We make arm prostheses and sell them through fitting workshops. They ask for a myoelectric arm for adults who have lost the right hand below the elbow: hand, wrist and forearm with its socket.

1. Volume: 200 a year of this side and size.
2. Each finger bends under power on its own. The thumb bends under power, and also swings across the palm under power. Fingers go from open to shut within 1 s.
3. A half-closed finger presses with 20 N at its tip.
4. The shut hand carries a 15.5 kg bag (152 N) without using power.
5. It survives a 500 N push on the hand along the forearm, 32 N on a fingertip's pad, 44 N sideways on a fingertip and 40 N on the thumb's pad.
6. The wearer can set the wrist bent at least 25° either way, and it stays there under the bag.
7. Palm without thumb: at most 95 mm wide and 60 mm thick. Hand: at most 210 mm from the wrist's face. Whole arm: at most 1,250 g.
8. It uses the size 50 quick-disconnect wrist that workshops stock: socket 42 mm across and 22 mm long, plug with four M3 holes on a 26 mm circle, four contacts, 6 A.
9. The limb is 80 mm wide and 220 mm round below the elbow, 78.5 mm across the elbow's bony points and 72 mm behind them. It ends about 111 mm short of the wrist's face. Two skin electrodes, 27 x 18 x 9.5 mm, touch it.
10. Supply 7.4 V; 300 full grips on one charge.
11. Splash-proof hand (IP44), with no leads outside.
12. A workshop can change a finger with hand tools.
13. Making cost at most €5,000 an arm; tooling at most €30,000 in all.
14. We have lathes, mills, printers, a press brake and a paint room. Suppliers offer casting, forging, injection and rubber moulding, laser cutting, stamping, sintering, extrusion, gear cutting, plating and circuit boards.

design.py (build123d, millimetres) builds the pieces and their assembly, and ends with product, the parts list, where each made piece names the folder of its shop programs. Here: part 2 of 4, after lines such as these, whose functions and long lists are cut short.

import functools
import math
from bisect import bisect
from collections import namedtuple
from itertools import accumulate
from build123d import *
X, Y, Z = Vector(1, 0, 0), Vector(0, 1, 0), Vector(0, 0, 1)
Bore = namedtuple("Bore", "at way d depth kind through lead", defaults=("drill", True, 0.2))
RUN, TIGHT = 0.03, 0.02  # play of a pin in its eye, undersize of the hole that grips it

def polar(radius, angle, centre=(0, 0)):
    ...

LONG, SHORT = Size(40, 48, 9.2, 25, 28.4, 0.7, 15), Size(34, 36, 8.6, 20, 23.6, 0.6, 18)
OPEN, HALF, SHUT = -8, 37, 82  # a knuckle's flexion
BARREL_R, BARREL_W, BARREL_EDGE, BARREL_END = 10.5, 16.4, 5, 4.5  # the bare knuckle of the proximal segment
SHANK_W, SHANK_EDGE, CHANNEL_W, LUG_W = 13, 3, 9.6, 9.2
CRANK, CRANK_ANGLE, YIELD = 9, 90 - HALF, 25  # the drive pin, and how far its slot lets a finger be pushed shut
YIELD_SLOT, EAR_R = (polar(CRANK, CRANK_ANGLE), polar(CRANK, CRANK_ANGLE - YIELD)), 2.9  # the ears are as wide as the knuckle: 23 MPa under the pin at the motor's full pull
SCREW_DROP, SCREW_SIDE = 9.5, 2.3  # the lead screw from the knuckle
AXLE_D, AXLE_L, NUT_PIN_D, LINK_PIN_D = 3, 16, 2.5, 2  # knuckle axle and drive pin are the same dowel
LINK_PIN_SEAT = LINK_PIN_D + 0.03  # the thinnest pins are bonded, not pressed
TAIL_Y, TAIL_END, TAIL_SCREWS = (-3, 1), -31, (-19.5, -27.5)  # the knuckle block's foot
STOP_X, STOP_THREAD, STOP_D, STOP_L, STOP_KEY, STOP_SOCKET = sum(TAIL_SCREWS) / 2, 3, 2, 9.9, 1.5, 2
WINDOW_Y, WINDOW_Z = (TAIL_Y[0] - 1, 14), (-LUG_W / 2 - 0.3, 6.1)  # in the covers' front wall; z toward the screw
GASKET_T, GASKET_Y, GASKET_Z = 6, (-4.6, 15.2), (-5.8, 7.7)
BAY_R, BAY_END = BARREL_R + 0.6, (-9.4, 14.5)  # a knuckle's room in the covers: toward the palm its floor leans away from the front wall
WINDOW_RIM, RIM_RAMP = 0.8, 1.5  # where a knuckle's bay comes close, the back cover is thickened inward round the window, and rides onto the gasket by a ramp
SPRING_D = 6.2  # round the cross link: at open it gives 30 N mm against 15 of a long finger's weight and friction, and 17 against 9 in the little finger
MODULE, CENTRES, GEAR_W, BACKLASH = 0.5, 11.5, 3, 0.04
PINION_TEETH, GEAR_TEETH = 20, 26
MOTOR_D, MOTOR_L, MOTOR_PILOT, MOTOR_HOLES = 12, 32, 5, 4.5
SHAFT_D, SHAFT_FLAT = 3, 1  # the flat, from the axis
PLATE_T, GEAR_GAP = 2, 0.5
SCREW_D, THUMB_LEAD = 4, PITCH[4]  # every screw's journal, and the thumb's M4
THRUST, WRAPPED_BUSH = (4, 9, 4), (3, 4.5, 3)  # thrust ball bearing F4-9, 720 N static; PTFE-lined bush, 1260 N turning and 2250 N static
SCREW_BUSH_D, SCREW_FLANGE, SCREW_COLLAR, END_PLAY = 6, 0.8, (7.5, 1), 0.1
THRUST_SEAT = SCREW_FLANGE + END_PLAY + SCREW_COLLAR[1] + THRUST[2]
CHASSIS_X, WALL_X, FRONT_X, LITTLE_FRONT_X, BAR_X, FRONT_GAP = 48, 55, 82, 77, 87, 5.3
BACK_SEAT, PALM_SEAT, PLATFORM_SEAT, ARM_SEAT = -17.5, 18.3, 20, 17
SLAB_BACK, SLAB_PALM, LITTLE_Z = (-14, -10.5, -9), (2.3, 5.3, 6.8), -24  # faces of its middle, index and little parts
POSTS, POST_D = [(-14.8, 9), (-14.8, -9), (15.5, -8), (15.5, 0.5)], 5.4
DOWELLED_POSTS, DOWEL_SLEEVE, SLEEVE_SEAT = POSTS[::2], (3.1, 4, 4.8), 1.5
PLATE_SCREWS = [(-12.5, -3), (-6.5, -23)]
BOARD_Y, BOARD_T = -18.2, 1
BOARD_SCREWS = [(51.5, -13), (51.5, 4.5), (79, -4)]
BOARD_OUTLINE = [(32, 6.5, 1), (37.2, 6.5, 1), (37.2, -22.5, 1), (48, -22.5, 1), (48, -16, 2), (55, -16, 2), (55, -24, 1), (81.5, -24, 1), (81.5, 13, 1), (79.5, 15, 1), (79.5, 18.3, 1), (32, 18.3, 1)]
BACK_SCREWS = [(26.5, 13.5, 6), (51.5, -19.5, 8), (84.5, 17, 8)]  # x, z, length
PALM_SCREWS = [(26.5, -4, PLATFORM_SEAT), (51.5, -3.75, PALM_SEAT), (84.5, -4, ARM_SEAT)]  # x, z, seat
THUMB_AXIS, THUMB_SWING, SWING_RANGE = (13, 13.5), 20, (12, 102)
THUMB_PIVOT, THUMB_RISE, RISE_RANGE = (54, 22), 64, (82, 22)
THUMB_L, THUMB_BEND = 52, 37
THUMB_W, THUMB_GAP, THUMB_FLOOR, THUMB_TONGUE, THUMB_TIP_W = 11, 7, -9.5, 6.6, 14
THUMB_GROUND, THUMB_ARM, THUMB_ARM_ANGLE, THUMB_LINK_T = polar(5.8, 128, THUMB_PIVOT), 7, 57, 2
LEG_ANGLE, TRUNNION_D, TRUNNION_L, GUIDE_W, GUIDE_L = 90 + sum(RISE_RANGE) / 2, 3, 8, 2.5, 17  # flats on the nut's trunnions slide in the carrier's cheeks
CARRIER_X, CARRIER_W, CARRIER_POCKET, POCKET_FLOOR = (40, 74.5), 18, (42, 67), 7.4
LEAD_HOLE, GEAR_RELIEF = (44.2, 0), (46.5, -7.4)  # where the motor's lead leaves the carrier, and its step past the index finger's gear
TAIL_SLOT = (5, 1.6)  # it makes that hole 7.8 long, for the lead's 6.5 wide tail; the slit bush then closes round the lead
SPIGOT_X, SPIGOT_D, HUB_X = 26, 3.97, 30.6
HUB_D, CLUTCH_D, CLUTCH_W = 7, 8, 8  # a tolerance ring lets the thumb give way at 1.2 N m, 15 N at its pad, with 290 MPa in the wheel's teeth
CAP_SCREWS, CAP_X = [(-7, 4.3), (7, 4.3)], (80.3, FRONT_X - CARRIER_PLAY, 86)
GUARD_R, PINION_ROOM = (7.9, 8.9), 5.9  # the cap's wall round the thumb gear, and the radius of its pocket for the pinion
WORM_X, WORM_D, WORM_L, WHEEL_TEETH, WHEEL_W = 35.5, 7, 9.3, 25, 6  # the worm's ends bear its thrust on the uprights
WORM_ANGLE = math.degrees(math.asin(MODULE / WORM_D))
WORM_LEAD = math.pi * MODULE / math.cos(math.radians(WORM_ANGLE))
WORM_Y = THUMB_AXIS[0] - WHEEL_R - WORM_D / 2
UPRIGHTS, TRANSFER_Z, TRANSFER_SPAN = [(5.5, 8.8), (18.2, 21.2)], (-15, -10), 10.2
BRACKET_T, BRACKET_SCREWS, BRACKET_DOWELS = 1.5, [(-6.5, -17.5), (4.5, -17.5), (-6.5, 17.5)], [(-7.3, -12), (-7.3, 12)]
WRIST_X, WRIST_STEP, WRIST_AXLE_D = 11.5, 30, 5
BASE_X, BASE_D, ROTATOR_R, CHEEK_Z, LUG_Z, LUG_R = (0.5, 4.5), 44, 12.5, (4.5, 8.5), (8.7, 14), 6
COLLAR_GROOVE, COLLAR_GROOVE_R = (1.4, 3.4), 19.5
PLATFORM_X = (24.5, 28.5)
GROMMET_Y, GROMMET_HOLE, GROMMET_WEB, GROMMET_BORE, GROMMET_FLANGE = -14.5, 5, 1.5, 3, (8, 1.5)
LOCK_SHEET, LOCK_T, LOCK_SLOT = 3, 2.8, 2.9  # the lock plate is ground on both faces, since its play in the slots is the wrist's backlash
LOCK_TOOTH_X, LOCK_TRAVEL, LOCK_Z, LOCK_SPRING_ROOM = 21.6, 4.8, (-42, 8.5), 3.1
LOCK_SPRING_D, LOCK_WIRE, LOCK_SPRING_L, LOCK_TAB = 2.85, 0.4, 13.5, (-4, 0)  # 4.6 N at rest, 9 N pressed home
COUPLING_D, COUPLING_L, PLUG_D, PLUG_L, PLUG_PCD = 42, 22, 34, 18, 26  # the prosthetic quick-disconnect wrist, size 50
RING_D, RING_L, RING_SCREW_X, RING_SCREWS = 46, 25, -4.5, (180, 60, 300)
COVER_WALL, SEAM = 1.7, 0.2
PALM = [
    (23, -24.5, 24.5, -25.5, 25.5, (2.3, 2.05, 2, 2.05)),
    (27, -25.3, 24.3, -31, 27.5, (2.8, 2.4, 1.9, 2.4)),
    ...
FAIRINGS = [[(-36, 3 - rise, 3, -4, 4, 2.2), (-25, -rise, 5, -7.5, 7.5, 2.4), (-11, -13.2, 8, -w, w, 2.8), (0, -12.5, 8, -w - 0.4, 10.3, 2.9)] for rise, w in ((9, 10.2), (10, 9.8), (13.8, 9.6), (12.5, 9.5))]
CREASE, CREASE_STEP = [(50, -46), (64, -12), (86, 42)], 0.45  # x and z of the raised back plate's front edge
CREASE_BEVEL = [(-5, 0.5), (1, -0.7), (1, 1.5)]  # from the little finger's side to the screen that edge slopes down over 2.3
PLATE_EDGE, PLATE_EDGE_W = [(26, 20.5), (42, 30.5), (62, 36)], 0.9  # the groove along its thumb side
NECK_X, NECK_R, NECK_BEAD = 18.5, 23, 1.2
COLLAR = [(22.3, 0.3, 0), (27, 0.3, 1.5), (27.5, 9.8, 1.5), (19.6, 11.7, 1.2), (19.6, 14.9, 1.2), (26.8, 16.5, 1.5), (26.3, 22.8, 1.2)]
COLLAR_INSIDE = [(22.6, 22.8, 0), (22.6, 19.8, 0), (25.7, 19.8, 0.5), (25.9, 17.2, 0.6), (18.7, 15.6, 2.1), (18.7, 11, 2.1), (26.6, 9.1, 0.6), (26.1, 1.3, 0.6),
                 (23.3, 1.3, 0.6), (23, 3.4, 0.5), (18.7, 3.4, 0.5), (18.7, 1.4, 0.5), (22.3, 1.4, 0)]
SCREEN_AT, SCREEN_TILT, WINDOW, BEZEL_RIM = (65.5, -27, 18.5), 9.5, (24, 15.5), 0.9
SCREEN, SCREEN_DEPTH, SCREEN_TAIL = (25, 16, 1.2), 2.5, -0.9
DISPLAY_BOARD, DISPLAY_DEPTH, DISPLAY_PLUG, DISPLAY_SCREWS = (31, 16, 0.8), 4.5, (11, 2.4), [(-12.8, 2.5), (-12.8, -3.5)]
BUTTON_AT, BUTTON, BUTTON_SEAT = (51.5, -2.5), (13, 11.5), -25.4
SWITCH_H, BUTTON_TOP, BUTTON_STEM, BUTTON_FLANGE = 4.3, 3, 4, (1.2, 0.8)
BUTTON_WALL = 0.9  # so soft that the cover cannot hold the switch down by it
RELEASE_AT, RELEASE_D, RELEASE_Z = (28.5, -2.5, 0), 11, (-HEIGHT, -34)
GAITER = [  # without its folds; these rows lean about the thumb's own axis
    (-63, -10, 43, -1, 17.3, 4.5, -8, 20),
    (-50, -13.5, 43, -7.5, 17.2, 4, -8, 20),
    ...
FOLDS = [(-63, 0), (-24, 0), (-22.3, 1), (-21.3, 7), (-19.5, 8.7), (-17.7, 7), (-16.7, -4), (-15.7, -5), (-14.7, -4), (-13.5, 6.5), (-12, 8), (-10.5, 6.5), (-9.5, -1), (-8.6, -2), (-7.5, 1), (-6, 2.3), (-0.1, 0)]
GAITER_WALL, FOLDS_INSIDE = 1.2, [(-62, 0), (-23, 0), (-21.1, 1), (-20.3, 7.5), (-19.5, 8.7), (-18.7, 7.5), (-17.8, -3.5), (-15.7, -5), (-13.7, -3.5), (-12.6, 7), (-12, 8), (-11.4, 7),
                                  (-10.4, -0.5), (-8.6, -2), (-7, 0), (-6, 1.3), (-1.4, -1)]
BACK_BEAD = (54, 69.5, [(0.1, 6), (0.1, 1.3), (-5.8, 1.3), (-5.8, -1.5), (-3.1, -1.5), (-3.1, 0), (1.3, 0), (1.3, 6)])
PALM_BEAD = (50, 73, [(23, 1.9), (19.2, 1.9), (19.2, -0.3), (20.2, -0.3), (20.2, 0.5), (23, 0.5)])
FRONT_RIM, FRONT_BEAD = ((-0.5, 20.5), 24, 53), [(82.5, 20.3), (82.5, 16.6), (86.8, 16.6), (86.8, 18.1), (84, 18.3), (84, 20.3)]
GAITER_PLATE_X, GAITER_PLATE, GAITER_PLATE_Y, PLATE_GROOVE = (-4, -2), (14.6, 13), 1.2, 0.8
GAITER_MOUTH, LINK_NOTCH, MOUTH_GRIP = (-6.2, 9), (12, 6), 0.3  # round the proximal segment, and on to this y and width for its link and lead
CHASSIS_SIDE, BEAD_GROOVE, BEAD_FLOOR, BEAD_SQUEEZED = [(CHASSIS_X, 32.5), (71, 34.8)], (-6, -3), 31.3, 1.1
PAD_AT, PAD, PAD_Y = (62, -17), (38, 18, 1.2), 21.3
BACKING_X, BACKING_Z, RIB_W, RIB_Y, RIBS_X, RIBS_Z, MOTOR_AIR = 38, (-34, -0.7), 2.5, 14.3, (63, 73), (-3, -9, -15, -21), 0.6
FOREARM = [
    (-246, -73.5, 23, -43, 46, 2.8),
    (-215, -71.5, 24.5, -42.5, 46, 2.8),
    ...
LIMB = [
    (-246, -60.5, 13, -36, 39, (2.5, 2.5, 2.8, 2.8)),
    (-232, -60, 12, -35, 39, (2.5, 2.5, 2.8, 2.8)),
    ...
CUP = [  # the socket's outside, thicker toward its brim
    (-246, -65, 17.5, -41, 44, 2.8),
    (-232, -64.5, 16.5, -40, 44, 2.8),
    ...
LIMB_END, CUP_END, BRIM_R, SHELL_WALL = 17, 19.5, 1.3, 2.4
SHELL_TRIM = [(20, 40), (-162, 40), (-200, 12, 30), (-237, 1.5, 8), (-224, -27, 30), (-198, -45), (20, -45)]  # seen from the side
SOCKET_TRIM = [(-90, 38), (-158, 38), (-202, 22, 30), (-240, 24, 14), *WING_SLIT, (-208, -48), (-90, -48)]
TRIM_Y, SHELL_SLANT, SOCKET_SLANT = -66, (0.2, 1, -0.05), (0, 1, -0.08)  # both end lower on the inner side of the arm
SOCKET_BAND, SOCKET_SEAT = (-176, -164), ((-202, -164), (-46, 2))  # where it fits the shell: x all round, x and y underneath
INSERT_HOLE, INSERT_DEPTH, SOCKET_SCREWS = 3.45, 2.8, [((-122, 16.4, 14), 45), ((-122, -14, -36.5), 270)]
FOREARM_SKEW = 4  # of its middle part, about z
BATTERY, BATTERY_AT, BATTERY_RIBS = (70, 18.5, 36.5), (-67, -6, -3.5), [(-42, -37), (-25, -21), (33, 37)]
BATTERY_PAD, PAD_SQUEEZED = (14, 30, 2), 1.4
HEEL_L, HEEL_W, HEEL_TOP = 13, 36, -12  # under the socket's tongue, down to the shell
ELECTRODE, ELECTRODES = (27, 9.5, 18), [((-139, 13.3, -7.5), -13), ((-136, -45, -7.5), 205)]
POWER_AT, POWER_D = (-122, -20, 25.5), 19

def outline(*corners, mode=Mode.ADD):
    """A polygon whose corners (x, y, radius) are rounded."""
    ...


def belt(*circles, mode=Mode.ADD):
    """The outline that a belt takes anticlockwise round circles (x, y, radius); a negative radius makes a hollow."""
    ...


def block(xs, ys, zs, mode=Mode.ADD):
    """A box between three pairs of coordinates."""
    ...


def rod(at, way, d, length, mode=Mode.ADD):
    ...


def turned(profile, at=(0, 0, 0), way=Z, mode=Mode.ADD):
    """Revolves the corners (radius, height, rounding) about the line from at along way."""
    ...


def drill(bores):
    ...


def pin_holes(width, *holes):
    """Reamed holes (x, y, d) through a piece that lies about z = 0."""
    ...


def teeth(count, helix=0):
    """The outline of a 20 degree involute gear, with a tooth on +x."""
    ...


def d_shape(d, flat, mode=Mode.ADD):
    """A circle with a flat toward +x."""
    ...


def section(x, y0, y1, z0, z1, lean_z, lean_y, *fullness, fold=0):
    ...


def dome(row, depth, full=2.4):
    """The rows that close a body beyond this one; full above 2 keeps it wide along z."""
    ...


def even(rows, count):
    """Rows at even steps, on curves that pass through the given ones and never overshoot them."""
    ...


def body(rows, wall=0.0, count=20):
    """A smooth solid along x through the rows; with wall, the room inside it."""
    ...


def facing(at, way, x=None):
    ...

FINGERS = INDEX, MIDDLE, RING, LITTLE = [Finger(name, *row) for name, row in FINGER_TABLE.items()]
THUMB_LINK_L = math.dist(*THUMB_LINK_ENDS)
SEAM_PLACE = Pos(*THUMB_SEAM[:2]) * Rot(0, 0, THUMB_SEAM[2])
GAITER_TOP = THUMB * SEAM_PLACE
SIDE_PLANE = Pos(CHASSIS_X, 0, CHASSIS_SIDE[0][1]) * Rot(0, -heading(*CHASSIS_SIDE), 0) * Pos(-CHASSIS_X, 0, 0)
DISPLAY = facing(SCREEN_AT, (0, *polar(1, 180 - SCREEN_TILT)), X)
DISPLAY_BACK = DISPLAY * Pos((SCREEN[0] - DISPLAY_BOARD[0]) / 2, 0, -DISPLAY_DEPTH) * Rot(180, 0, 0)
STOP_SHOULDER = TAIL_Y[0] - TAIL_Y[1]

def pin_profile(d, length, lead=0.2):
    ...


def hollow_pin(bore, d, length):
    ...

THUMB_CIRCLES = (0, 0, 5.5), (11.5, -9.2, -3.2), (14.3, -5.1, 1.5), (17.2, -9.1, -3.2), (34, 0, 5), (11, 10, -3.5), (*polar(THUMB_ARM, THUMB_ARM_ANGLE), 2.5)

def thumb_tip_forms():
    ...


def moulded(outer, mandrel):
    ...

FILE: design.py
def make_thumb_tip():
    return moulded(*thumb_tip_forms())


# ---- Chassis
THUMB_ROOM = (THUMB_AXIS[0] + 0.5, THUMB_AXIS[1] + 1.5, 11.5)
GROOVE_DEPTH = 1.5
CHASSIS_HOLES = [
    *[Bore((CHASSIS_X, *f.screw_at), X, 7, FRONT_X - CHASSIS_X, "ream", lead=0) for f in FINGERS],
    *[Bore((CHASSIS_X, *f.screw_at), X, THRUST[1] + RUN, THRUST_SEAT, "ream", False) for f in FINGERS],
    *[Bore((CHASSIS_X, *p), X, DOWEL_SLEEVE[1], SLEEVE_SEAT, "ream", False) for p in DOWELLED_POSTS],
    *[Bore((CHASSIS_X, *f.motor_at), X, MOTOR_D + 0.4, FRONT_X - CHASSIS_X, "flat", False, 0) for f in FINGERS],
    Bore((CHASSIS_X, *THUMB_ROOM[:2]), X, 2 * THUMB_ROOM[2], FRONT_X - CHASSIS_X, "flat", False, 0),
    *[Bore((CHASSIS_X, *p), X, 3, WALL_X - CHASSIS_X, "tap") for p in POSTS],
    *[Bore((CHASSIS_X, *p), X, 2, 5, "tap", False) for p in PLATE_SCREWS],
    Bore((BAR_X, *THUMB_AXIS), -X, 4, BAR_X - FRONT_X, "ream"),
    *[Bore((f.at[0] + x, f.at[1] + TAIL_Y[1], f.at[2]), Y, 2.5, SCREW_DROP - TAIL_Y[1] - 1.5, "tap") for f in FINGERS for x in TAIL_SCREWS],
    *[Bore((f.stop * Pos(0, 0, STOP_SHOULDER)).position, Y, STOP_D, STOP_L + STOP_SHOULDER, "ream", lead=0) for f in FINGERS],
    *[Bore((x, BOARD_Y, z), Y, 2, 5, "tap", False) for x, z in BOARD_SCREWS],
    *[Bore((x, BACK_SEAT, z), Y, 2, 5, "tap", False) for x, z, _ in BACK_SCREWS[1:]],
    *[Bore((x, y, z), -Y, 2, 4.7, "tap", False) for x, z, y in PALM_SCREWS[1:]],
]


def make_chassis():
    with BuildPart() as chassis:
        # the slab that guides the nuts follows the arch of the knuckles
        with BuildSketch(Plane.YZ.offset(CHASSIS_X)):
            back, palm = SLAB_BACK, SLAB_PALM
            outline((back[0], -22.5), (back[2], -22.5), (back[2], -41), (palm[2], -41), (palm[2], LITTLE_Z), (palm[0], LITTLE_Z),
                    (palm[0], 15), (palm[1], 15), (palm[1], 37), (back[1], 37), (back[1], 13.5), (back[0], 13.5))
        extrude(amount=FRONT_X - CHASSIS_X)
        with BuildSketch(Plane.XZ):
            outline((CHASSIS_X, -37), (63, -39.3), (LITTLE_FRONT_X, -39.3), (LITTLE_FRONT_X, -22.5), (FRONT_X, -22.5), (FRONT_X, CHASSIS_SIDE[1][1]), *CHASSIS_SIDE[::-1])
        extrude(amount=20, both=True, mode=Mode.INTERSECT)
        block((WALL_X, 67), (-15, SLAB_BACK[2]), (-22.5, 15), Mode.SUBTRACT)
        # rear wall for the wrist's screws, and the two front bars: one has an arm under the palm cover, the other is the thumb carrier's bearing
        block((CHASSIS_X, WALL_X), (BACK_SEAT, 0), (-22.5, 13.5))
        block((CHASSIS_X, WALL_X), (0, PALM_SEAT), (LITTLE_Z, 2.9))
        with BuildSketch(Plane.XZ):  # the cutter's radius between that wall and the little finger's part
            outline((CHASSIS_X, LITTLE_Z - 1), (WALL_X + 4, LITTLE_Z - 1), (WALL_X + 4, LITTLE_Z), (WALL_X, LITTLE_Z, 3.2), (WALL_X, LITTLE_Z + 4), (CHASSIS_X, LITTLE_Z + 4))
        extrude(amount=-SLAB_PALM[2])
        with BuildSketch(Plane.YZ.offset(FRONT_X)):
            outline((-14, -6.5), (ARM_SEAT - 6, -6.5, 3.2), (ARM_SEAT - 3, -22), (ARM_SEAT, -22), (ARM_SEAT, -1.5), (-14, -1.5))
            belt((BACK_SEAT, 13.5, 0), (2, 9.1, -4), (*THUMB_AXIS, 3.6), (4, 21, -4), (BACK_SEAT, 20.5, 0))
        extrude(amount=BAR_X - FRONT_X)
        for x, z in BOARD_SCREWS:
            rod((x, BOARD_Y, z), Y, 5, 5)
        with BuildSketch(Plane.XY.offset(BEAD_FLOOR)), Locations((sum(BACK_BEAD[:2]) / 2, sum(BEAD_GROOVE) / 2)):
            SlotCenterToCenter(BACK_BEAD[1] - BACK_BEAD[0], BEAD_GROOVE[1] - BEAD_GROOVE[0])
        extrude(amount=5, mode=Mode.SUBTRACT)
        # grooves that locate the knuckle blocks
        for f in FINGERS:
            x, y, z = f.at
            side = LUG_W / 2 + 0.03
            with BuildSketch(Plane.XZ.offset(-y - TAIL_Y[1])):
                outline((x + TAIL_END - 3.5, z - side, 3.2), (FRONT_X + 1, z - side), (FRONT_X + 1, z + side), (x + TAIL_END - 3.5, z + side, 3.2))
            extrude(amount=GROOVE_DEPTH + 1, mode=Mode.SUBTRACT)
        drill(CHASSIS_HOLES)
    return chassis.part


def motor_holes(place, screw):
    """The pilot and the two countersunk holes for a gear motor, and the seat for its screw's bush, in the plate that both stand on."""
    way = -Plane(place).z_dir
    return [Bore((place * Pos(0, 0, PLATE_T)).position, way, MOTOR_PILOT + 0.02, PLATE_T, "ream", lead=0),
            Bore((screw * Pos(0, 0, PLATE_T)).position, way, SCREW_BUSH_D, PLATE_T, "ream", lead=0),
            *[Bore((place * Pos(0, y, PLATE_T)).position, way, 1.8, PLATE_T, lead=0.6) for y in (-MOTOR_HOLES, MOTOR_HOLES)]]


PLATE_X = CHASSIS_X - PLATE_T
MOTOR_PLATE_HOLES = [
    *[b for f in FINGERS for b in motor_holes(f.motor, f.screw)],
    *[Bore((PLATE_X, *p), X, 2.2, PLATE_T, lead=1.15) for p in PLATE_SCREWS],
    *[Bore((PLATE_X, *p), X, DOWEL_SLEEVE[1], PLATE_T, "ream") for p in DOWELLED_POSTS],
]


def make_motor_plate():
    with BuildPart() as plate:
        with BuildSketch(Plane.YZ.offset(PLATE_X)):
            belt((*INDEX.screw_at, 5.7), (*INDEX.motor_at, 7), (*POSTS[0], 3), (*POSTS[1], 3), (*LITTLE.screw_at, 5.7), (*LITTLE.motor_at, 6.4),
                 (*POSTS[3], 3), (*THUMB_ROOM[:2], -11.4))
            with Locations(*POSTS):
                Circle(1.6, mode=Mode.SUBTRACT)
        extrude(amount=PLATE_T)
        drill(MOTOR_PLATE_HOLES)
    return plate.part


def make_dowel_sleeve():  # two of them line up platform, motor plate and chassis
    bore, seat, length = DOWEL_SLEEVE
    return hollow_pin(bore, seat - RUN, length)


# ---- Thumb
CARRIER_HOLES = [
    Bore((CARRIER_X[1], 0, 0), -X, MOTOR_D + 0.2, MOTOR_L + 0.5, "flat", False, 0),
    Bore((CARRIER_X[1], 0, CENTRES), -X, SCREW_D + 0.2, CARRIER_X[1] - CARRIER_POCKET[1], lead=0),
    Bore((CARRIER_X[1], 0, CENTRES), -X, THRUST[1] + RUN, THRUST_SEAT, "ream", False),
    *[Bore((CARRIER_X[1], *p), -X, 2, 5.5, "tap", False) for p in CAP_SCREWS],
    Bore((CARRIER_X[0], 0, CENTRES), X, 3, CARRIER_POCKET[0] - CARRIER_X[0], "ream"),
    *[Bore((x, CARRIER_W / 2, z), -Y, d, CARRIER_W, "ream") for (x, z), d in ((THUMB_PIVOT, AXLE_D - TIGHT), (THUMB_GROUND, LINK_PIN_SEAT))],
    Bore((LEAD_HOLE[0], -CARRIER_W / 2, LEAD_HOLE[1]), Y, 4, 4, "flat", False, 0),
]


def carrier_section(top):
    side = CARRIER_W / 2
    belt((0, 0, 7.3), (side - 2, 3.5, 2), (side, top, 0), (-side, top, 0), (2 - side, 3.5, 2))


def make_thumb_carrier():
    with BuildPart() as carrier:
        with BuildSketch(Plane.YZ.offset(CARRIER_X[0])):
            carrier_section(30)
        extrude(amount=CARRIER_X[1] - CARRIER_X[0])
        with BuildSketch(Plane.XZ):
            belt((39, -10, 0), (76, -10, 0), (76, 17.3, 0), (63, 21.3, -4), (*THUMB_PIVOT, 3.8), (*THUMB_GROUND, 2.4), (42, 18.5, -4), (39, 14.5, 0))
        extrude(amount=CARRIER_W, both=True, mode=Mode.INTERSECT)
        with BuildSketch(Plane.XY.offset(POCKET_FLOOR)):
            with Locations((sum(CARRIER_POCKET) / 2, 0)):
                RectangleRounded(CARRIER_POCKET[1] - CARRIER_POCKET[0], THUMB_W + 0.3, 2.1)
        extrude(amount=25, mode=Mode.SUBTRACT)
        with BuildSketch(Plane.XZ), Locations((THUMB_PIVOT[0], CENTRES)):
            SlotOverall(GUIDE_L, GUIDE_W + 2 * RUN)
        extrude(amount=CARRIER_W, both=True, mode=Mode.SUBTRACT)
        block((CARRIER_X[0], GEAR_RELIEF[0]), (-CARRIER_W, GEAR_RELIEF[1]), (-10, 30), Mode.SUBTRACT)
        with BuildSketch(Plane.XZ):
            belt(*[(LEAD_HOLE[0] + x, LEAD_HOLE[1], TAIL_SLOT[1] / 2) for x in (0, TAIL_SLOT[0])])
        extrude(amount=CARRIER_W, mode=Mode.SUBTRACT)
        rod((HUB_X, 0, 0), X, HUB_D, CARRIER_X[0] - HUB_X)
        turned([(0, 0), (SPIGOT_D / 2 - 0.3, 0), (SPIGOT_D / 2, 0.3), (SPIGOT_D / 2, 6), (0, 6)], (SPIGOT_X, 0, 0), X)
        drill(CARRIER_HOLES)
    return carrier.part


THUMB_MOTOR = facing((CARRIER_X[1], 0, 0), X, Z)
THUMB_SCREW_AT = facing((CARRIER_X[1], 0, CENTRES), X, Z) * Rot(0, 0, 180 / GEAR_TEETH)
THUMB_PLATE_HOLES = motor_holes(THUMB_MOTOR, THUMB_SCREW_AT)
GEAR_CASE = (0, 0, 7.3), (*CAP_SCREWS[1], 2.5), (0, CENTRES, GUARD_R[1]), (*CAP_SCREWS[0], 2.5)


def make_thumb_motor_plate():
    with BuildPart() as plate:
        with BuildSketch(Plane.YZ.offset(CARRIER_X[1])):
            belt(*GEAR_CASE)
            with Locations(*CAP_SCREWS):
                Circle(1.1, mode=Mode.SUBTRACT)
        extrude(amount=PLATE_T)
        drill(THUMB_PLATE_HOLES)
    return plate.part


CAP_HOLES = [Bore((CAP_X[1], *p), -X, 2.1, CAP_X[1] - CARRIER_X[1] - PLATE_T, lead=0) for p in CAP_SCREWS]


def make_carrier_cap():  # encloses both gears and carries the front pivot
    with BuildPart() as cap:
        with BuildSketch(Plane.YZ.offset(CARRIER_X[1] + PLATE_T)):
            belt(*GEAR_CASE)
        extrude(amount=CAP_X[1] - CARRIER_X[1] - PLATE_T)
        with BuildSketch(Plane.YZ.offset(CAP_X[0])):
            Circle(PINION_ROOM)
            with Locations((0, CENTRES)):
                Circle(GUARD_R[0])
            with Locations((0, 5)):
                Rectangle(9.2, 6)
        extrude(amount=-5, mode=Mode.SUBTRACT)
        turned([(0, 0), (SPIGOT_D / 2 - 0.3, 0), (SPIGOT_D / 2, 0.3), (SPIGOT_D / 2, 5), (0, 5)], (CAP_X[2], 0, 0), -X)
        drill(CAP_HOLES)
    return cap.part


THUMB_NUT = [(0, -TRUNNION_L), (1.2, -TRUNNION_L), (TRUNNION_D / 2, 0.3 - TRUNNION_L), (TRUNNION_D / 2, -3.4), (3.45, -3.4), (3.75, -3.1)]
THUMB_NUT += [(r, -z) for r, z in THUMB_NUT[::-1]]
THUMB_NUT_HOLES = [Bore((3.75, 0, 0), -X, SCREW_D, 7.5, "tap", lead=0)]


def make_thumb_drive_nut():
    with BuildPart() as nut:
        turned(THUMB_NUT)
        for side, end in ((1, 1), (1, -1), (-1, 1), (-1, -1)):
            block((-2, 2), (side * GUIDE_W / 2, side * 2), (end * THUMB_W / 2, end * TRUNNION_L), Mode.SUBTRACT)
        drill(THUMB_NUT_HOLES)
    return nut.part


THUMB_HOLES = pin_holes(THUMB_W, (0, 0, AXLE_D + RUN), (THUMB_L, 0, AXLE_D - TIGHT))


def make_thumb_proximal():
    foot = polar(12.6, LEG_ANGLE)
    with BuildPart() as segment:
        with BuildSketch():
            belt((0, 0, 4.1), (*polar(6.3, -50), -2.1), (21, -4, 14), (THUMB_L, 0, 5.5), (26, 33, -36), (*polar(3.2, LEG_ANGLE - 90, foot), 1), (*polar(3.2, LEG_ANGLE + 90, foot), 1))
            belt((*polar(10, LEG_ANGLE), TRUNNION_D / 2 + RUN), (*polar(16, LEG_ANGLE), TRUNNION_D / 2 + RUN), mode=Mode.SUBTRACT)
        extrude(amount=THUMB_W / 2, both=True)
        block((-20, 60), (THUMB_FLOOR, 20), (-THUMB_GAP / 2, THUMB_GAP / 2), Mode.SUBTRACT)
        with Locations(SEAM_PLACE):
            for s in (1, -1):
                block((GAITER_PLATE_X[0] - RUN, GAITER_PLATE_X[1] + 0.1), (-12, 12), (s * (THUMB_W / 2 - PLATE_GROOVE), s * THUMB_W), Mode.SUBTRACT)
        drill(THUMB_HOLES)
    return segment.part


def make_gaiter_plate():  # a fork, pushed on from the pad's side
    side, (end, notch) = THUMB_W / 2 - PLATE_GROOVE + 0.1, LINK_NOTCH
    with BuildPart() as plate:
        with BuildSketch():
            with Locations((GAITER_PLATE_Y, 0)):
                Ellipse(*GAITER_PLATE)
            half = [(-20, side), (GAITER_MOUTH[1], side), (GAITER_MOUTH[1], notch / 2), (end, notch / 2, 1.5)]
            outline(*[(x, -y, *r) for x, y, *r in half], *half[::-1], mode=Mode.SUBTRACT)
            fillet(vertices().group_by(Axis.X)[0], 1.5)
        extrude(amount=GAITER_PLATE_X[1] - GAITER_PLATE_X[0])
    return plate.part


THUMB_DISTAL_HOLES = pin_holes(THUMB_TONGUE, (0, 0, AXLE_D + RUN), (*polar(THUMB_ARM, THUMB_ARM_ANGLE), LINK_PIN_SEAT))
THUMB_SLOT, THUMB_SLOT_W = Pos(0, 0.8) * Rot(0, 0, 12), THUMB_LINK_T + 0.2


def make_thumb_distal():
    with BuildPart() as segment:
        with BuildSketch():
            belt(*THUMB_CIRCLES)
        extrude(amount=THUMB_TIP_W / 2, both=True)
        for s in (1, -1):
            block((-10, 12), (-15, 15), (s * THUMB_TONGUE / 2, s * 10), Mode.SUBTRACT)
        with Locations(THUMB_SLOT):
            block((-10, 40), (0, 10), (-THUMB_SLOT_W / 2, THUMB_SLOT_W / 2), Mode.SUBTRACT)
        drill(THUMB_DISTAL_HOLES)
    return segment.part


THUMB_LINK_HOLES = pin_holes(THUMB_LINK_T, (0, 0, LINK_PIN_D + RUN), (THUMB_LINK_L, 0, LINK_PIN_D + RUN))


def make_thumb_link():  # bowed to stay inside the thumb
    with BuildPart() as link:
        with BuildSketch():
            belt((0, 0, 2.2), (33, 11.5, 20), (THUMB_LINK_L, 0, 2.2), (33, 17, -20))
        extrude(amount=THUMB_LINK_T / 2, both=True)
        drill(THUMB_LINK_HOLES)
    return link.part


WORM_TIP, WORM_ROOT = WORM_D / 2 + MODULE, WORM_D / 2 - 1.25 * MODULE
WORM_GROOVE = WORM_LEAD / 2 + BACKLASH - 2.5 * MODULE * math.tan(math.radians(20))  # its width at the root
WORM_BLANK = pin_profile(2 * WORM_TIP, WORM_L, 1.2)


def make_worm():
    flare = WORM_GROOVE / 2 + 1.3 * math.tan(math.radians(20))
    groove = Face(Wire.make_polygon([(WORM_ROOT, 0, -WORM_GROOVE / 2), (WORM_ROOT + 1.3, 0, -flare), (WORM_ROOT + 1.3, 0, flare), (WORM_ROOT, 0, WORM_GROOVE / 2)]))
    one_turn = Solid.sweep(groove, Edge.make_helix(WORM_LEAD, WORM_LEAD, WORM_D / 2), is_frenet=True)
    with BuildPart() as worm:
        turned(WORM_BLANK)
        for k in range(-4, 4):
            add(Pos(0, 0, k * WORM_LEAD) * one_turn, mode=Mode.SUBTRACT)
        with BuildSketch():
            d_shape(SHAFT_D + 0.02, SHAFT_FLAT + 0.02)
        extrude(amount=WORM_L, both=True, mode=Mode.SUBTRACT)
    return worm.part


WHEEL_HUB, WHEEL_HUB_D = (HUB_X - WORM_X, CARRIER_X[0] - WORM_X), 10.5
WHEEL_LEAD = WHEEL_TEETH * WORM_LEAD / math.tan(math.radians(WORM_ANGLE))


def make_worm_wheel():
    twist = 360 * WHEEL_W / WHEEL_LEAD
    with BuildPart() as wheel:
        add(Solid.extrude_linear_with_rotation(Pos(0, 0, -WHEEL_W / 2) * Rot(0, 0, -twist / 2) * teeth(WHEEL_TEETH, WORM_ANGLE), (0, 0, -WHEEL_W / 2), Z * WHEEL_W, twist))
        rod((0, 0, WHEEL_HUB[0]), Z, WHEEL_HUB_D, WHEEL_HUB[1] - WHEEL_HUB[0])
        drill([Bore((0, 0, WHEEL_HUB[1]), -Z, CLUTCH_D, 10, "ream", lead=0.3)])
    return wheel.part


BRACKET_X = PLATFORM_X[1] + BRACKET_T
BRACKET_HOLES = [
    Bore((WORM_X, WORM_Y, UPRIGHTS[0][0]), Z, 4.5, UPRIGHTS[1][1] - UPRIGHTS[0][0], "ream"),
    *[Bore((BRACKET_X, *p), -X, 2.2, BRACKET_T, lead=0) for p in BRACKET_SCREWS],
    *[Bore((BRACKET_X, *p), -X, LINK_PIN_SEAT, BRACKET_T, "ream") for p in BRACKET_DOWELS],
]


def make_worm_bracket():  # also the cover plate of the wrist lock
    with BuildPart() as bracket:
        with BuildSketch(Plane.YZ.offset(PLATFORM_X[1])):
            outline((-9.5, -20.5, 3), (WORM_Y + 3.6, -20.5, 2), (WORM_Y + 3.6, UPRIGHTS[1][1]), (-9.5, UPRIGHTS[1][1], 3.5))
            with Locations((0, (sum(LOCK_TAB) + LOCK_TRAVEL) / 2)):  # the ends of this window stop the lock plate
                RectangleRounded(LOCK_T + 3.6, LOCK_TAB[1] - LOCK_TAB[0] + LOCK_TRAVEL, 1.6, mode=Mode.SUBTRACT)
        extrude(amount=BRACKET_T)
        for z in UPRIGHTS:
            block((BRACKET_X, WORM_X + 3.6), (WORM_Y - 3.6, WORM_Y + 3.6), z)
        drill(BRACKET_HOLES)
    return bracket.part


# ---- Wrist
PLATFORM_HOLES = [
    *[Bore((PLATE_X, *p), -X, 3.2, PLATE_X - PLATFORM_X[0], lead=0) for p in POSTS],
    Bore((PLATFORM_X[1], *THUMB_AXIS), -X, 8, 4, "ream", lead=0.3),
    Bore((PLATFORM_X[1], GROMMET_Y, 0), -X, GROMMET_HOLE, 4, lead=0),
    Bore((PLATFORM_X[1], GROMMET_Y, 0), -X, 8.5, 4 - GROMMET_WEB, "flat", False, 0),
    *[Bore((PLATFORM_X[1], *p), -X, 2, 4, "tap") for p in BRACKET_SCREWS],
    *[Bore((PLATFORM_X[1], *p), -X, LINK_PIN_SEAT, 4, "ream") for p in BRACKET_DOWELS],
    *[Bore((PLATE_X, *p), -X, DOWEL_SLEEVE[1], SLEEVE_SEAT, "ream", False) for p in DOWELLED_POSTS],
    Bore((WRIST_X, 0, LUG_Z[1]), -Z, WRIST_AXLE_D - TIGHT, 2 * LUG_Z[1], "ream", lead=0.3),
    Bore((BACK_SCREWS[0][0], BACK_SEAT, BACK_SCREWS[0][1]), Y, 2, 5, "tap", False),
    Bore((PALM_SCREWS[0][0], PLATFORM_SEAT, PALM_SCREWS[0][1]), -Y, 2, 5, "tap", False),
]
LOCK_SPRING_X = PLATFORM_X[1] - LOCK_SPRING_ROOM / 2


def make_wrist_platform():
    guide, room = LOCK_SLOT / 2, LOCK_SPRING_ROOM / 2
    with BuildPart() as platform:
        with BuildSketch(Plane.YZ.offset(PLATFORM_X[0])):
            outline((BACK_SEAT, 16, 0.5), (BACK_SEAT, 6, 5), (-20, 3, 3), (-20, -3, 3), (-18, -13, 4), (-8, -21, 5), (8, -21, 5), (PLATFORM_SEAT, -10, 5), (PLATFORM_SEAT, 4, 8), (17.5, 18, 5.5), (3, 23.8, 3), (-2.5, 23.8, 3), (-8, 21, 5))
        extrude(amount=PLATFORM_X[1] - PLATFORM_X[0])
        for p in POSTS:
            rod((PLATFORM_X[1], *p), X, POST_D, PLATE_X - PLATFORM_X[1])
        for z in (LUG_Z[0], -LUG_Z[1]):
            with BuildSketch(Plane.XY.offset(z)):
                belt((WRIST_X, 0, LUG_R), (PLATFORM_X[0], -LUG_R, 0), (PLATFORM_X[0], LUG_R, 0))
            extrude(amount=LUG_Z[1] - LUG_Z[0])
        # the lock plate's slot, deeper where its teeth run, and the spring's seat
        block((PLATFORM_X[0], PLATFORM_X[1]), (-guide, guide), (-25, 0), Mode.SUBTRACT)
        for side, floor, start, end in ((guide, LOCK_TOOTH_X - 0.1, -11, LOCK_Z[1] + LOCK_TRAVEL + 1.7), (room, LOCK_SPRING_X - room, LOCK_Z[1] - room, LOCK_Z[1] + LOCK_SPRING_L + 0.7)):
            with BuildSketch(Plane.YZ.offset(floor)):
                outline((-side, start, 1.3), (side, start, 1.3), (side, end, 1.3), (-side, end, 1.3))
            extrude(amount=10, mode=Mode.SUBTRACT)
        drill(PLATFORM_HOLES)
    return platform.part


PLUG_SCREWS = [polar(PLUG_PCD / 2, a) for a in (0, 90, 180, 270)]
ROTATOR_HOLES = [
    *[Bore((BASE_X[1], *p), -X, 3.2, BASE_X[1] - BASE_X[0], lead=1.75) for p in PLUG_SCREWS],
    Bore((BASE_X[0], 0, 0), X, 8, BASE_X[1] - BASE_X[0], "ream", lead=0.3),
    Bore((WRIST_X, 0, CHEEK_Z[1]), -Z, WRIST_AXLE_D + RUN, 2 * CHEEK_Z[1], "ream", lead=0.3),
]


def make_wrist_rotator():
    reach = PLATFORM_X[0] - WRIST_X
    # beyond each outer slot a shoulder rises to meet the platform: the wrist's stop
    stop = [polar(t, WRIST_STEP + 90, polar(reach, WRIST_STEP, (WRIST_X, 0))) for t in (0, 6)]
    with BuildPart() as rotator:
        rod((BASE_X[0], 0, 0), X, BASE_D, BASE_X[1] - BASE_X[0])
        turned([(COLLAR_GROOVE_R, x) for x in COLLAR_GROOVE[::-1]] + [(BASE_D, x) for x in COLLAR_GROOVE], way=X, mode=Mode.SUBTRACT)
        for z in (CHEEK_Z[0], -CHEEK_Z[1]):
            with BuildSketch(Plane.XY.offset(z)):
                with Locations((WRIST_X, 0)):
                    Circle(ROTATOR_R)
                Rectangle(2 * BASE_X[1], BASE_D, mode=Mode.SUBTRACT)
                half = [(BASE_X[1], stop[1][1] + 1), (stop[1][0] - 1, stop[1][1] + 1), *stop[::-1]]
                outline(*half, *[(x, -y) for x, y in half[::-1]])
                with Locations((WRIST_X, 0)), PolarLocations(LOCK_TOOTH_X - WRIST_X + 4, 3, -WRIST_STEP, 3 * WRIST_STEP):
                    RectangleRounded(10.6, LOCK_SLOT, 1.3, mode=Mode.SUBTRACT)
            extrude(amount=CHEEK_Z[1] - CHEEK_Z[0])
        drill(ROTATOR_HOLES)
    return rotator.part


def make_lock_plate():
    back, front = PLATFORM_X[0] + 0.1, PLATFORM_X[1] - 0.1
    tooth = lambda z0, z1: [(back, z1), (LOCK_TOOTH_X, z1, 0.4), (LOCK_TOOTH_X, z0, 0.4), (back, z0)]
    with BuildPart() as plate:
        with BuildSketch(Plane.XZ):
            outline((back, LOCK_Z[0], 0.5), (front, LOCK_Z[0], 0.5), (front, LOCK_TAB[0]), (BRACKET_X - 0.1, LOCK_TAB[0]), (BRACKET_X - 0.1, LOCK_TAB[1]), (front, LOCK_TAB[1]),
                    (front, LOCK_Z[1]), *tooth(*CHEEK_Z)[1:], *tooth(-CHEEK_Z[1], -CHEEK_Z[0]))
        extrude(amount=LOCK_T / 2, both=True)
    return plate.part


def make_release_button():
    with BuildPart() as button:
        turned([(0, RELEASE_Z[0]), (RELEASE_D / 2, RELEASE_Z[0], 1), (RELEASE_D / 2, RELEASE_Z[1], 0.5), (0, RELEASE_Z[1])], RELEASE_AT)
        block(PLATFORM_X, (-LOCK_T / 2 - 0.1, LOCK_T / 2 + 0.1), (LOCK_Z[0], 0), Mode.SUBTRACT)
    return button.part

def coil(d, wire, length):
    with BuildPart() as spring:
        turned([(d / 2 - wire, 0), (d / 2, 0), (d / 2, length), (d / 2 - wire, length)])
    return spring.part


def make_return_spring():
    return coil(SPRING_D, LONG.wire, INDEX.spring_length)


def make_little_return_spring():
    return coil(SPRING_D, SHORT.wire, LITTLE.spring_length)


def make_lock_spring():
    return coil(LOCK_SPRING_D, LOCK_WIRE, LOCK_SPRING_L)


def make_wrist_collar():
    with BuildPart() as collar:
        turned(COLLAR + COLLAR_INSIDE)
    return collar.part


@functools.cache
def palm_body(wall=0.0):
    return body(PALM, wall)


@functools.cache
def hand_shell():
    """Both covers as one hollow body."""
    with BuildPart(mode=Mode.PRIVATE) as room:
        add(palm_body(COVER_WALL))
        block((FRONT_X + FRONT_GAP, 100), (-30, 30), (-50, 50), Mode.SUBTRACT)
        block((LITTLE_FRONT_X + FRONT_GAP, 100), (-30, 30), (-50, -23), Mode.SUBTRACT)
        for f in (INDEX, RING, LITTLE):  # the windows' rims
            wall = f.gasket.position.X + (GASKET_T + FRONT_GAP) / 2
            with BuildSketch(Plane.XY.offset(f.at[2])):
                outline((wall - WINDOW_RIM, -30), (wall, -30), (wall, -SEAM), (wall - WINDOW_RIM, -RIM_RAMP))
            extrude(amount=BARREL_W / 2, both=True, mode=Mode.SUBTRACT)
        block((20, PLATFORM_X[0] - 0.3), (-30, 30), (-50, 50), Mode.SUBTRACT)
        for x, z, _ in BACK_SCREWS:
            rod((x, BACK_SEAT, z), -Y, 6.2, 12, Mode.SUBTRACT)
        for x, z, y in PALM_SCREWS:
            rod((x, y, z), Y, 6.2, 8, Mode.SUBTRACT)
        rod((BUTTON_AT[0], BUTTON_SEAT, BUTTON_AT[1]), -Y, BUTTON[0] + 3.5, 4, Mode.SUBTRACT)
        with Locations(SIDE_PLANE):
            block(BACK_BEAD[:2], (-12, 1), (BEAD_SQUEEZED, 10), Mode.SUBTRACT)
        with Locations(DISPLAY_BACK):
            Box(DISPLAY_BOARD[0] + 2.4, DISPLAY_BOARD[1] + 2.4, 7, align=(Align.CENTER, Align.CENTER, Align.MAX), mode=Mode.SUBTRACT)
    with BuildPart(mode=Mode.PRIVATE) as bay:  # the room in which a knuckle turns
        with BuildSketch():
            belt((0, 0, BAY_R), (10, -BAY_R, 0), (10, BAY_END[1], 0), (*BAY_END, 0))
        extrude(amount=BARREL_W / 2 + 0.5, both=True)
        fillet([e for e in bay.edges() if abs(e.center().Z) > 1 and e.center().X < 9 and e.center().Y < 14], BARREL_EDGE + 0.4)
    with BuildPart(mode=Mode.PRIVATE) as step:  # round the raised back plate
        with BuildSketch(Plane.XZ.offset(3)):
            with BuildLine():
                ThreePointArc(*CREASE)
                Polyline(CREASE[-1], (100, CREASE[-1][1]), (100, CREASE[0][1]), CREASE[0])
            make_face()
            SlotArc(Edge.make_three_point_arc(*PLATE_EDGE), PLATE_EDGE_W)
        extrude(amount=30)
        for x, z, _ in Edge.make_three_point_arc(*CREASE).positions([k / 20 for k in range(1, 14)]):
            at, normal = palm_body().find_intersection_points(Axis((x, -60, z), Y))[0]
            with BuildSketch(Plane(at, x_dir=X - normal * normal.X, z_dir=X.cross(normal))):
                outline(*CREASE_BEVEL)
        loft()
        add(palm_body(CREASE_STEP), mode=Mode.SUBTRACT)
    with BuildPart(mode=Mode.PRIVATE) as shell:
        add(palm_body())
        add(step.part, mode=Mode.SUBTRACT)
        for f, fairing in zip(FINGERS, FAIRINGS):
            add(f.knuckle * body(fairing, count=10))
        turned([(0, NECK_X), (NECK_R + NECK_BEAD, NECK_X, 0.6), (NECK_R + NECK_BEAD, NECK_X + NECK_BEAD), (NECK_R, NECK_X + NECK_BEAD), (NECK_R, PALM[0][0] + 1), (0, PALM[0][0] + 1)], way=X)
        turned([(0, -38.5), (RELEASE_D / 2 + 1.4, -38.5, 0.8), (RELEASE_D / 2 + 4.5, -34, 1), (RELEASE_D / 2 + 4.5, -26.2), (0, -26.2)], RELEASE_AT)
        for f, (z0, z1) in zip(FINGERS, ((18, 45), (-4, 18), (-25, -4), (-50, -24.4))):
            block((min(f.at[0], INDEX.at[0]) - 9, 110), (f.at[1] + 2.5, 30), (z0, z1), Mode.SUBTRACT)
            add(f.knuckle * bay.part, mode=Mode.SUBTRACT)
            with Locations(f.gasket):
                block((GASKET_T / 2, 13), WINDOW_Y, [f.side * z for z in WINDOW_Z], Mode.SUBTRACT)
            with Locations(f.knuckle * Pos(*polar(CRANK, SHUT + CRANK_ANGLE))):  # room for the crank's ears
                Cylinder(EAR_R + 0.3, BARREL_W + 0.8, mode=Mode.SUBTRACT)
        add(room.part, mode=Mode.SUBTRACT)
        rod((NECK_X, 0, 0), X, 2 * (NECK_R - 1.4), PLATFORM_X[0] - 0.2 - NECK_X, Mode.SUBTRACT)
        rod((*RELEASE_AT[:2], RELEASE_Z[1] + LOCK_TRAVEL + 0.4), -Z, RELEASE_D + 0.5, 20, Mode.SUBTRACT)
        block((PLATFORM_X[0] - 0.2, PLATFORM_X[1] + 0.2), (-LOCK_T / 2 - 0.3, LOCK_T / 2 + 0.3), (-35, -20), Mode.SUBTRACT)
    return shell.part


def lap(wall, height):
    """The back cover's side of the seam: a lip inside the palm cover's rim."""
    with BuildPart(mode=Mode.PRIVATE) as side:
        add(palm_body(wall))
        block((40 - height, 76 + height), (-1, height), (-60, 0), Mode.INTERSECT)
    return side.part


def screw_seat(at, way, grip):
    """A clearance hole from a boss's seat outward, counterbored beyond the grip."""
    turned([(0, -0.5), (1.15, -0.5), (1.15, grip), (2.15, grip), (2.15, 15), (0, 15)], at, way, Mode.SUBTRACT)


def make_back_cover():
    with BuildPart() as cover:
        block((0, 120), (-40, -SEAM / 2), (-60, 60))
        add(lap(COVER_WALL / 2 + 0.1, 1.3))
        add(hand_shell(), mode=Mode.INTERSECT)
        for x, z, length in BACK_SCREWS:
            screw_seat((x, BACK_SEAT, z), -Y, length - 4)
        # the notch lets the cover lift off past the wrist's release button
        block((RELEASE_AT[0] - RELEASE_D / 2 - 0.2, RELEASE_AT[0] + RELEASE_D / 2 + 0.2), (RELEASE_AT[1], 1), (-50, RELEASE_Z[1] + 0.4), Mode.SUBTRACT)
        with BuildSketch(Plane(DISPLAY)):  # a low plinth guards the bezel's corners
            RectangleRounded(WINDOW[0] + 1.4, WINDOW[1] + 1.4, 2.2)
        extrude(amount=-1.6, taper=-45)
        with BuildSketch(Plane(DISPLAY).offset(-1.5)):
            RectangleRounded(WINDOW[0] + 0.2, WINDOW[1] + 0.2, 1.6)
        extrude(amount=5, mode=Mode.SUBTRACT)
        with BuildSketch(Plane(DISPLAY)):
            RectangleRounded(WINDOW[0] - 2, WINDOW[1] - 2, 0.6)
        extrude(amount=-5, mode=Mode.SUBTRACT)
        with BuildSketch(Plane(DISPLAY).offset(-SCREEN_DEPTH)):
            Rectangle(SCREEN[0] + 0.3, SCREEN[1] + 0.3)
        extrude(amount=-3, mode=Mode.SUBTRACT)
        with Locations(DISPLAY_BACK * Pos(SCREEN_TAIL, SCREEN[1] / 2)):
            block((-6.7, 6.7), (-1, 1.3), (SCREEN_DEPTH - DISPLAY_DEPTH, 1), Mode.SUBTRACT)
        for p in DISPLAY_SCREWS:
            rod((DISPLAY_BACK * Pos(*p)).position, Plane(DISPLAY).z_dir, 1.3, 3.7, Mode.SUBTRACT)
        with BuildSketch(Plane.XZ.offset(20)), Locations(BUTTON_AT):
            Ellipse(BUTTON[0] / 2 + 0.2, BUTTON[1] / 2 + 0.2)
        extrude(amount=10, mode=Mode.SUBTRACT)
    return cover.part


def round_rim(corners, beyond=0, mode=Mode.ADD):
    """Sweeps a section along the front rim of the thumb's opening, and so many degrees beyond the bead's ends."""
    centre, start, end = FRONT_RIM
    with BuildSketch(mode=Mode.PRIVATE) as cut:
        outline(*corners)
    add(Pos(0, *centre) * Rot(start - beyond, 0, 0) * Solid.revolve(cut.face(), end - start + 2 * beyond, Axis.X), mode=mode)


def make_palm_cover():
    with BuildPart(mode=Mode.PRIVATE) as opening:  # in which the thumb swings
        with BuildSketch():
            outline((42, -1), (70, -1), (70, 5), (85, 11, 4), (85, 30), (38.5, 30), (38.5, 9, 3), (42, 5))
        extrude(amount=45)
        with BuildSketch(Plane.XZ):
            outline((38, 1.8, 2), (84.5, 1.8, 4), (84.5, 30, 6), (78, 44), (38, 44))
        extrude(amount=35, both=True, mode=Mode.INTERSECT)
    with BuildPart(mode=Mode.PRIVATE) as backing:
        block((BACKING_X, CHASSIS_X + MOTOR_AIR), (PALM_SEAT + MOTOR_AIR, 25), BACKING_Z)
        block((CHASSIS_X + MOTOR_AIR, FRONT_X), (PALM_SEAT, 25), BACKING_Z)
        block((FRONT_X - MOTOR_AIR, BAR_X + 1), (ARM_SEAT, 25), (LITTLE_Z, BACKING_Z[1]))
        for x in RIBS_X:
            block((x - RIB_W / 2, x + RIB_W / 2), (RIB_Y, 25), (-28, BACKING_Z[1]))
        for z in RIBS_Z:
            block((WALL_X + MOTOR_AIR, FRONT_X - MOTOR_AIR), (RIB_Y, 25), (z - RIB_W / 2, z + RIB_W / 2))
        rod((BACKING_X + 4, *LITTLE.motor_at), X, MOTOR_D + 2 * MOTOR_AIR, FRONT_X - MOTOR_AIR - BACKING_X - 4, Mode.SUBTRACT)
        add(palm_body(COVER_WALL / 2 + 0.1), mode=Mode.INTERSECT)
    with BuildPart() as cover:
        block((0, 120), (SEAM / 2, 40), (-60, 60))
        add(lap(COVER_WALL / 2 - 0.05, 1.5), mode=Mode.SUBTRACT)
        add(hand_shell(), mode=Mode.INTERSECT)
        add(backing.part)
        add(opening.part, mode=Mode.SUBTRACT)
        rod((CHASSIS_X + 1, *LITTLE.motor_at), -X, MOTOR_D + 1.6, 7, Mode.SUBTRACT)
        block((PALM_BEAD[0] - 0.2, PALM_BEAD[1] + 0.2), (15, 25), (0.45, 5), Mode.SUBTRACT)
        round_rim([(80, 16), (FRONT_BEAD[-1][0], 16), (FRONT_BEAD[-1][0], 22), (80, 22)], 1, Mode.SUBTRACT)
        for x, z, y in PALM_SCREWS:
            screw_seat((x, y, z), Y, 2)
        with BuildSketch(Plane.XZ.offset(-PAD_Y)), Locations(PAD_AT):
            RectangleRounded(PAD[0] + 0.3, PAD[1] + 0.3, 4)
        extrude(amount=-3, mode=Mode.SUBTRACT)
    return cover.part


def bellows(folds, wall=0.0):
    rows, rings = list(even(GAITER, 2000)), []
    for x, fold in [ring for k, ring in enumerate(even(folds, 100)) if ring[1] or k % 3 == 0]:
        _, y0, y1, z0, z1, n, lean_z, lean_y = min(rows, key=lambda row: abs(row[0] - x))
        rings.append(Pos(x, 0, 0) * Rot(0, lean_y, lean_z) * section(0, y0 + wall, y1 - 1.5 * wall, z0 + wall, z1 - wall, 0, 0, n, n, n, n, fold=fold))
    return GAITER_TOP * Solid.make_loft(rings)


@functools.cache
def gaiter_forms():
    with BuildPart(mode=Mode.PRIVATE) as beads:
        for (start, end, bead), place in ((BACK_BEAD, SIDE_PLANE), (PALM_BEAD, Location())):
            with BuildSketch(Plane(place * Plane.YZ.offset(start).location)):
                outline(*bead)
            extrude(amount=end - start)
        round_rim(FRONT_BEAD)
    with BuildPart(mode=Mode.PRIVATE) as outer:
        add(bellows(FOLDS))
        add(beads.part)
    with BuildPart(mode=Mode.PRIVATE) as mandrel:
        add(bellows(FOLDS_INSIDE, GAITER_WALL))
        with Locations(GAITER_TOP):  # its top lies flat on the plate, and grips the thumb's proximal segment
            block((GAITER_PLATE_X[1], 5), (-30, 30), (-30, 30), Mode.SUBTRACT)
            block((-4, 1), GAITER_MOUTH, (MOUTH_GRIP - THUMB_W / 2, THUMB_W / 2 - MOUTH_GRIP))
            block((-4, 1), (0, LINK_NOTCH[0]), (-LINK_NOTCH[1] / 2, LINK_NOTCH[1] / 2))
        round_rim([(FRONT_BEAD[0][0], 19), (88, 19), (88, 21.8), (FRONT_BEAD[0][0], 21.8)], mode=Mode.SUBTRACT)
        with Locations(SIDE_PLANE):
            block((BACK_BEAD[0] - 1, BACK_BEAD[1] + 1), (-12, 1.6), (3, 6.5), Mode.SUBTRACT)
        add(palm_body())
        add(beads.part, mode=Mode.SUBTRACT)
    return outer.part, mandrel.part


def make_thumb_gaiter():
    return moulded(*gaiter_forms())


def make_palm_pad():
    with BuildPart() as pad:
        with BuildSketch():
            RectangleRounded(*PAD[:2], 4)
        extrude(amount=PAD[2])
        with BuildSketch(Plane.XY.offset(PAD[2])), GridLocations(5, 0, 7, 1):
            SlotOverall(PAD[1] - 4, 3, rotation=90)
        extrude(amount=0.6, taper=20)
    return pad.part


BUTTON_H = BOARD_Y - BOARD_T - SWITCH_H - BUTTON_SEAT  # from the switch to the cover's inside


def make_button():  # a boot: its flange is bonded to the cover all round, and its hollow cap flexes
    with BuildPart() as button:
        with BuildSketch():
            Ellipse(BUTTON[0] / 2 + BUTTON_FLANGE[0], BUTTON[1] / 2 + BUTTON_FLANGE[0])
        extrude(amount=-BUTTON_FLANGE[1])
        with BuildSketch():
            Ellipse(BUTTON[0] / 2, BUTTON[1] / 2)
        extrude(amount=BUTTON_TOP)
        fillet(button.edges().sort_by(Axis.Z)[-1], 0.8)
        with BuildSketch(Plane.XY.offset(-BUTTON_FLANGE[1])):
            Ellipse(BUTTON[0] / 2 - BUTTON_WALL, BUTTON[1] / 2 - BUTTON_WALL)
        extrude(amount=BUTTON_FLANGE[1] + BUTTON_TOP - BUTTON_WALL, mode=Mode.SUBTRACT)
        rod((0, 0, BUTTON_TOP - BUTTON_WALL), -Z, BUTTON_STEM, BUTTON_TOP - BUTTON_WALL + BUTTON_H)
    return button.part


def make_window():
    with BuildPart() as window:
        with BuildSketch():
            RectangleRounded(*WINDOW, 1.5)
        extrude(amount=1)
    return window.part


def make_bezel():
    with BuildPart() as bezel:
        with BuildSketch():
            RectangleRounded(*WINDOW, 1.5)
            RectangleRounded(WINDOW[0] - 2 * BEZEL_RIM, WINDOW[1] - 2 * BEZEL_RIM, 0.6, mode=Mode.SUBTRACT)
        extrude(amount=0.5)
    return bezel.part


def make_main_board():
    with BuildPart() as board:
        with BuildSketch():
            outline(*BOARD_OUTLINE)
            with Locations(*BOARD_SCREWS):
                Circle(1.1, mode=Mode.SUBTRACT)
        extrude(amount=BOARD_T)
    return board.part


def make_display_board():
    with BuildPart() as board:
        with BuildSketch():
            RectangleRounded(*DISPLAY_BOARD[:2], 1)
            with Locations(*DISPLAY_SCREWS):
                Circle(0.9, mode=Mode.SUBTRACT)
        extrude(amount=DISPLAY_BOARD[2])
    return board.part


BATTERY_PLACE = Pos(*BATTERY_AT) * Rot(0, 0, FOREARM_SKEW)
TONGUE_END = BATTERY_PLACE * facing((-BATTERY[0] / 2 - PAD_SQUEEZED, 0, 0), X, Y)
RING_SCREW_PLACES = [facing((RING_SCREW_X, *polar(24.4, a)), (0, *polar(1, a))) for a in RING_SCREWS]
SOCKET_SCREW_PLACES = [facing(at, (0, *polar(1, a))) for at, a in SOCKET_SCREWS]
ELECTRODE_PLACES = [Pos(*at) * Rot(0, 0, a) for at, a in ELECTRODES]


def trim(corners, way):
    """Keeps what lies inside a side view."""
    with BuildSketch(Plane.XZ.offset(-TRIM_Y), mode=Mode.PRIVATE) as side:
        outline(*corners)
    add(extrude(side.sketch, amount=110, dir=way, both=True, mode=Mode.PRIVATE), mode=Mode.INTERSECT)


def make_forearm_shell():
    with BuildPart(mode=Mode.PRIVATE) as room:
        add(body(FOREARM, SHELL_WALL, 30))
        block((-300, -RING_L), (-100, 50), (-60, 60), Mode.INTERSECT)
        with Locations(BATTERY_PLACE):  # ribs cradle the battery and the socket's tongue, and leave their flat sides free for the leads
            for rib in BATTERY_RIBS:
                for s in (1, -1):
                    block(rib, (-40, 40), (s * (BATTERY[2] / 2 - 6), s * 45), Mode.SUBTRACT)
            with Locations((-5, 0)):
                Box(BATTERY[0] + 10, BATTERY[1] + 0.4, BATTERY[2] + 0.4)
        rod(Vector(POWER_AT) - Z * 4, Z, POWER_D + 2, 8, Mode.SUBTRACT)
    with BuildPart() as shell:
        add(body(FOREARM, count=30))
        add(room.part, mode=Mode.SUBTRACT)
        trim(SHELL_TRIM, SHELL_SLANT)
        rod((-RING_L, 0, 0), X, RING_D + 0.2, RING_L, Mode.SUBTRACT)
        turned([(0, -6), (6.1, -6), (6.1, 0), (POWER_D / 2 + 0.2, 0), (POWER_D / 2 + 0.2, 5), (0, 5)], POWER_AT, mode=Mode.SUBTRACT)
        for place in RING_SCREW_PLACES + SOCKET_SCREW_PLACES:
            turned([(0, -5), (1.4, -5), (1.4, 0), (2.6, 0), (2.6, 5), (0, 5)], place.position, Plane(place).z_dir, Mode.SUBTRACT)
    return shell.part


def make_socket():
    with BuildPart() as socket:
        block(SOCKET_BAND, (-100, 50), (-60, 60))
        block(*SOCKET_SEAT, (-60, 0))
        with Locations(BATTERY_PLACE):  # a heel butts on the shell's rear rib, so that a push on the hand loads neither the screws nor the battery
            block((BATTERY_RIBS[0][0] - HEEL_L, BATTERY_RIBS[0][0]), (-HEEL_W / 2, HEEL_W / 2), (-60, HEEL_TOP))
        for place in SOCKET_SCREW_PLACES:
            rod(place.position, -Plane(place).z_dir, 9, 20)
        add(body(FOREARM, SHELL_WALL + 0.2, 30), mode=Mode.INTERSECT)
        trim(SHELL_TRIM, SHELL_SLANT)
        with BuildSketch(Plane(TONGUE_END)):
            RectangleRounded(*BATTERY[1:], 3)
        extrude(amount=-26)
        add(body(CUP + dome(CUP[-1], CUP_END), count=30))
        add(body(LIMB + dome(LIMB[-1], LIMB_END), count=30), mode=Mode.SUBTRACT)
        blank = socket.faces()
        trim(SOCKET_TRIM, SOCKET_SLANT)
        # the brim is rounded all along, inside and out
        brim = [f for f in socket.faces() if f.geom_type != GeomType.BSPLINE and f not in blank]
        fillet([e for f in brim for e in f.edges() if sum(e in other.edges() for other in brim) == 1], BRIM_R)
        with Locations(*ELECTRODE_PLACES):
            Box(ELECTRODE[0] + 0.2, ELECTRODE[1] + 8, ELECTRODE[2] + 0.2, mode=Mode.SUBTRACT)
        for place in SOCKET_SCREW_PLACES:
            rod(place.position, -Plane(place).z_dir, INSERT_HOLE, INSERT_DEPTH + 5, Mode.SUBTRACT)
    return socket.part


RING_OUTSIDE = [(RING_D / 2 - 0.5, -RING_L), (RING_D / 2, 0.5 - RING_L), (RING_D / 2, -0.3), (RING_D / 2 - 0.3, 0)]
RING_INSIDE = [(COUPLING_D / 2 + 0.55, 0), (COUPLING_D / 2 + 0.05, -1), (COUPLING_D / 2 + 0.05, -COUPLING_L), (18, -COUPLING_L), (18, -RING_L)]
RING_GROOVES = (-11, -18)  # keys for the resin, 2 wide and 0.5 deep
RING_HOLES = [Bore((RING_SCREW_X, *polar(RING_D / 2, a)), Vector(0, *polar(-1, a)), 2.7, 2.5, lead=0) for a in RING_SCREWS]


def make_lamination_ring():
    with BuildPart() as ring:
        turned(RING_OUTSIDE + RING_INSIDE, way=X)
        for x in RING_GROOVES:
            turned([(RING_D / 2 - 0.5, x), (RING_D, x), (RING_D, x + 2), (RING_D / 2 - 0.5, x + 2)], way=X, mode=Mode.SUBTRACT)
        drill(RING_HOLES)
    return ring.part
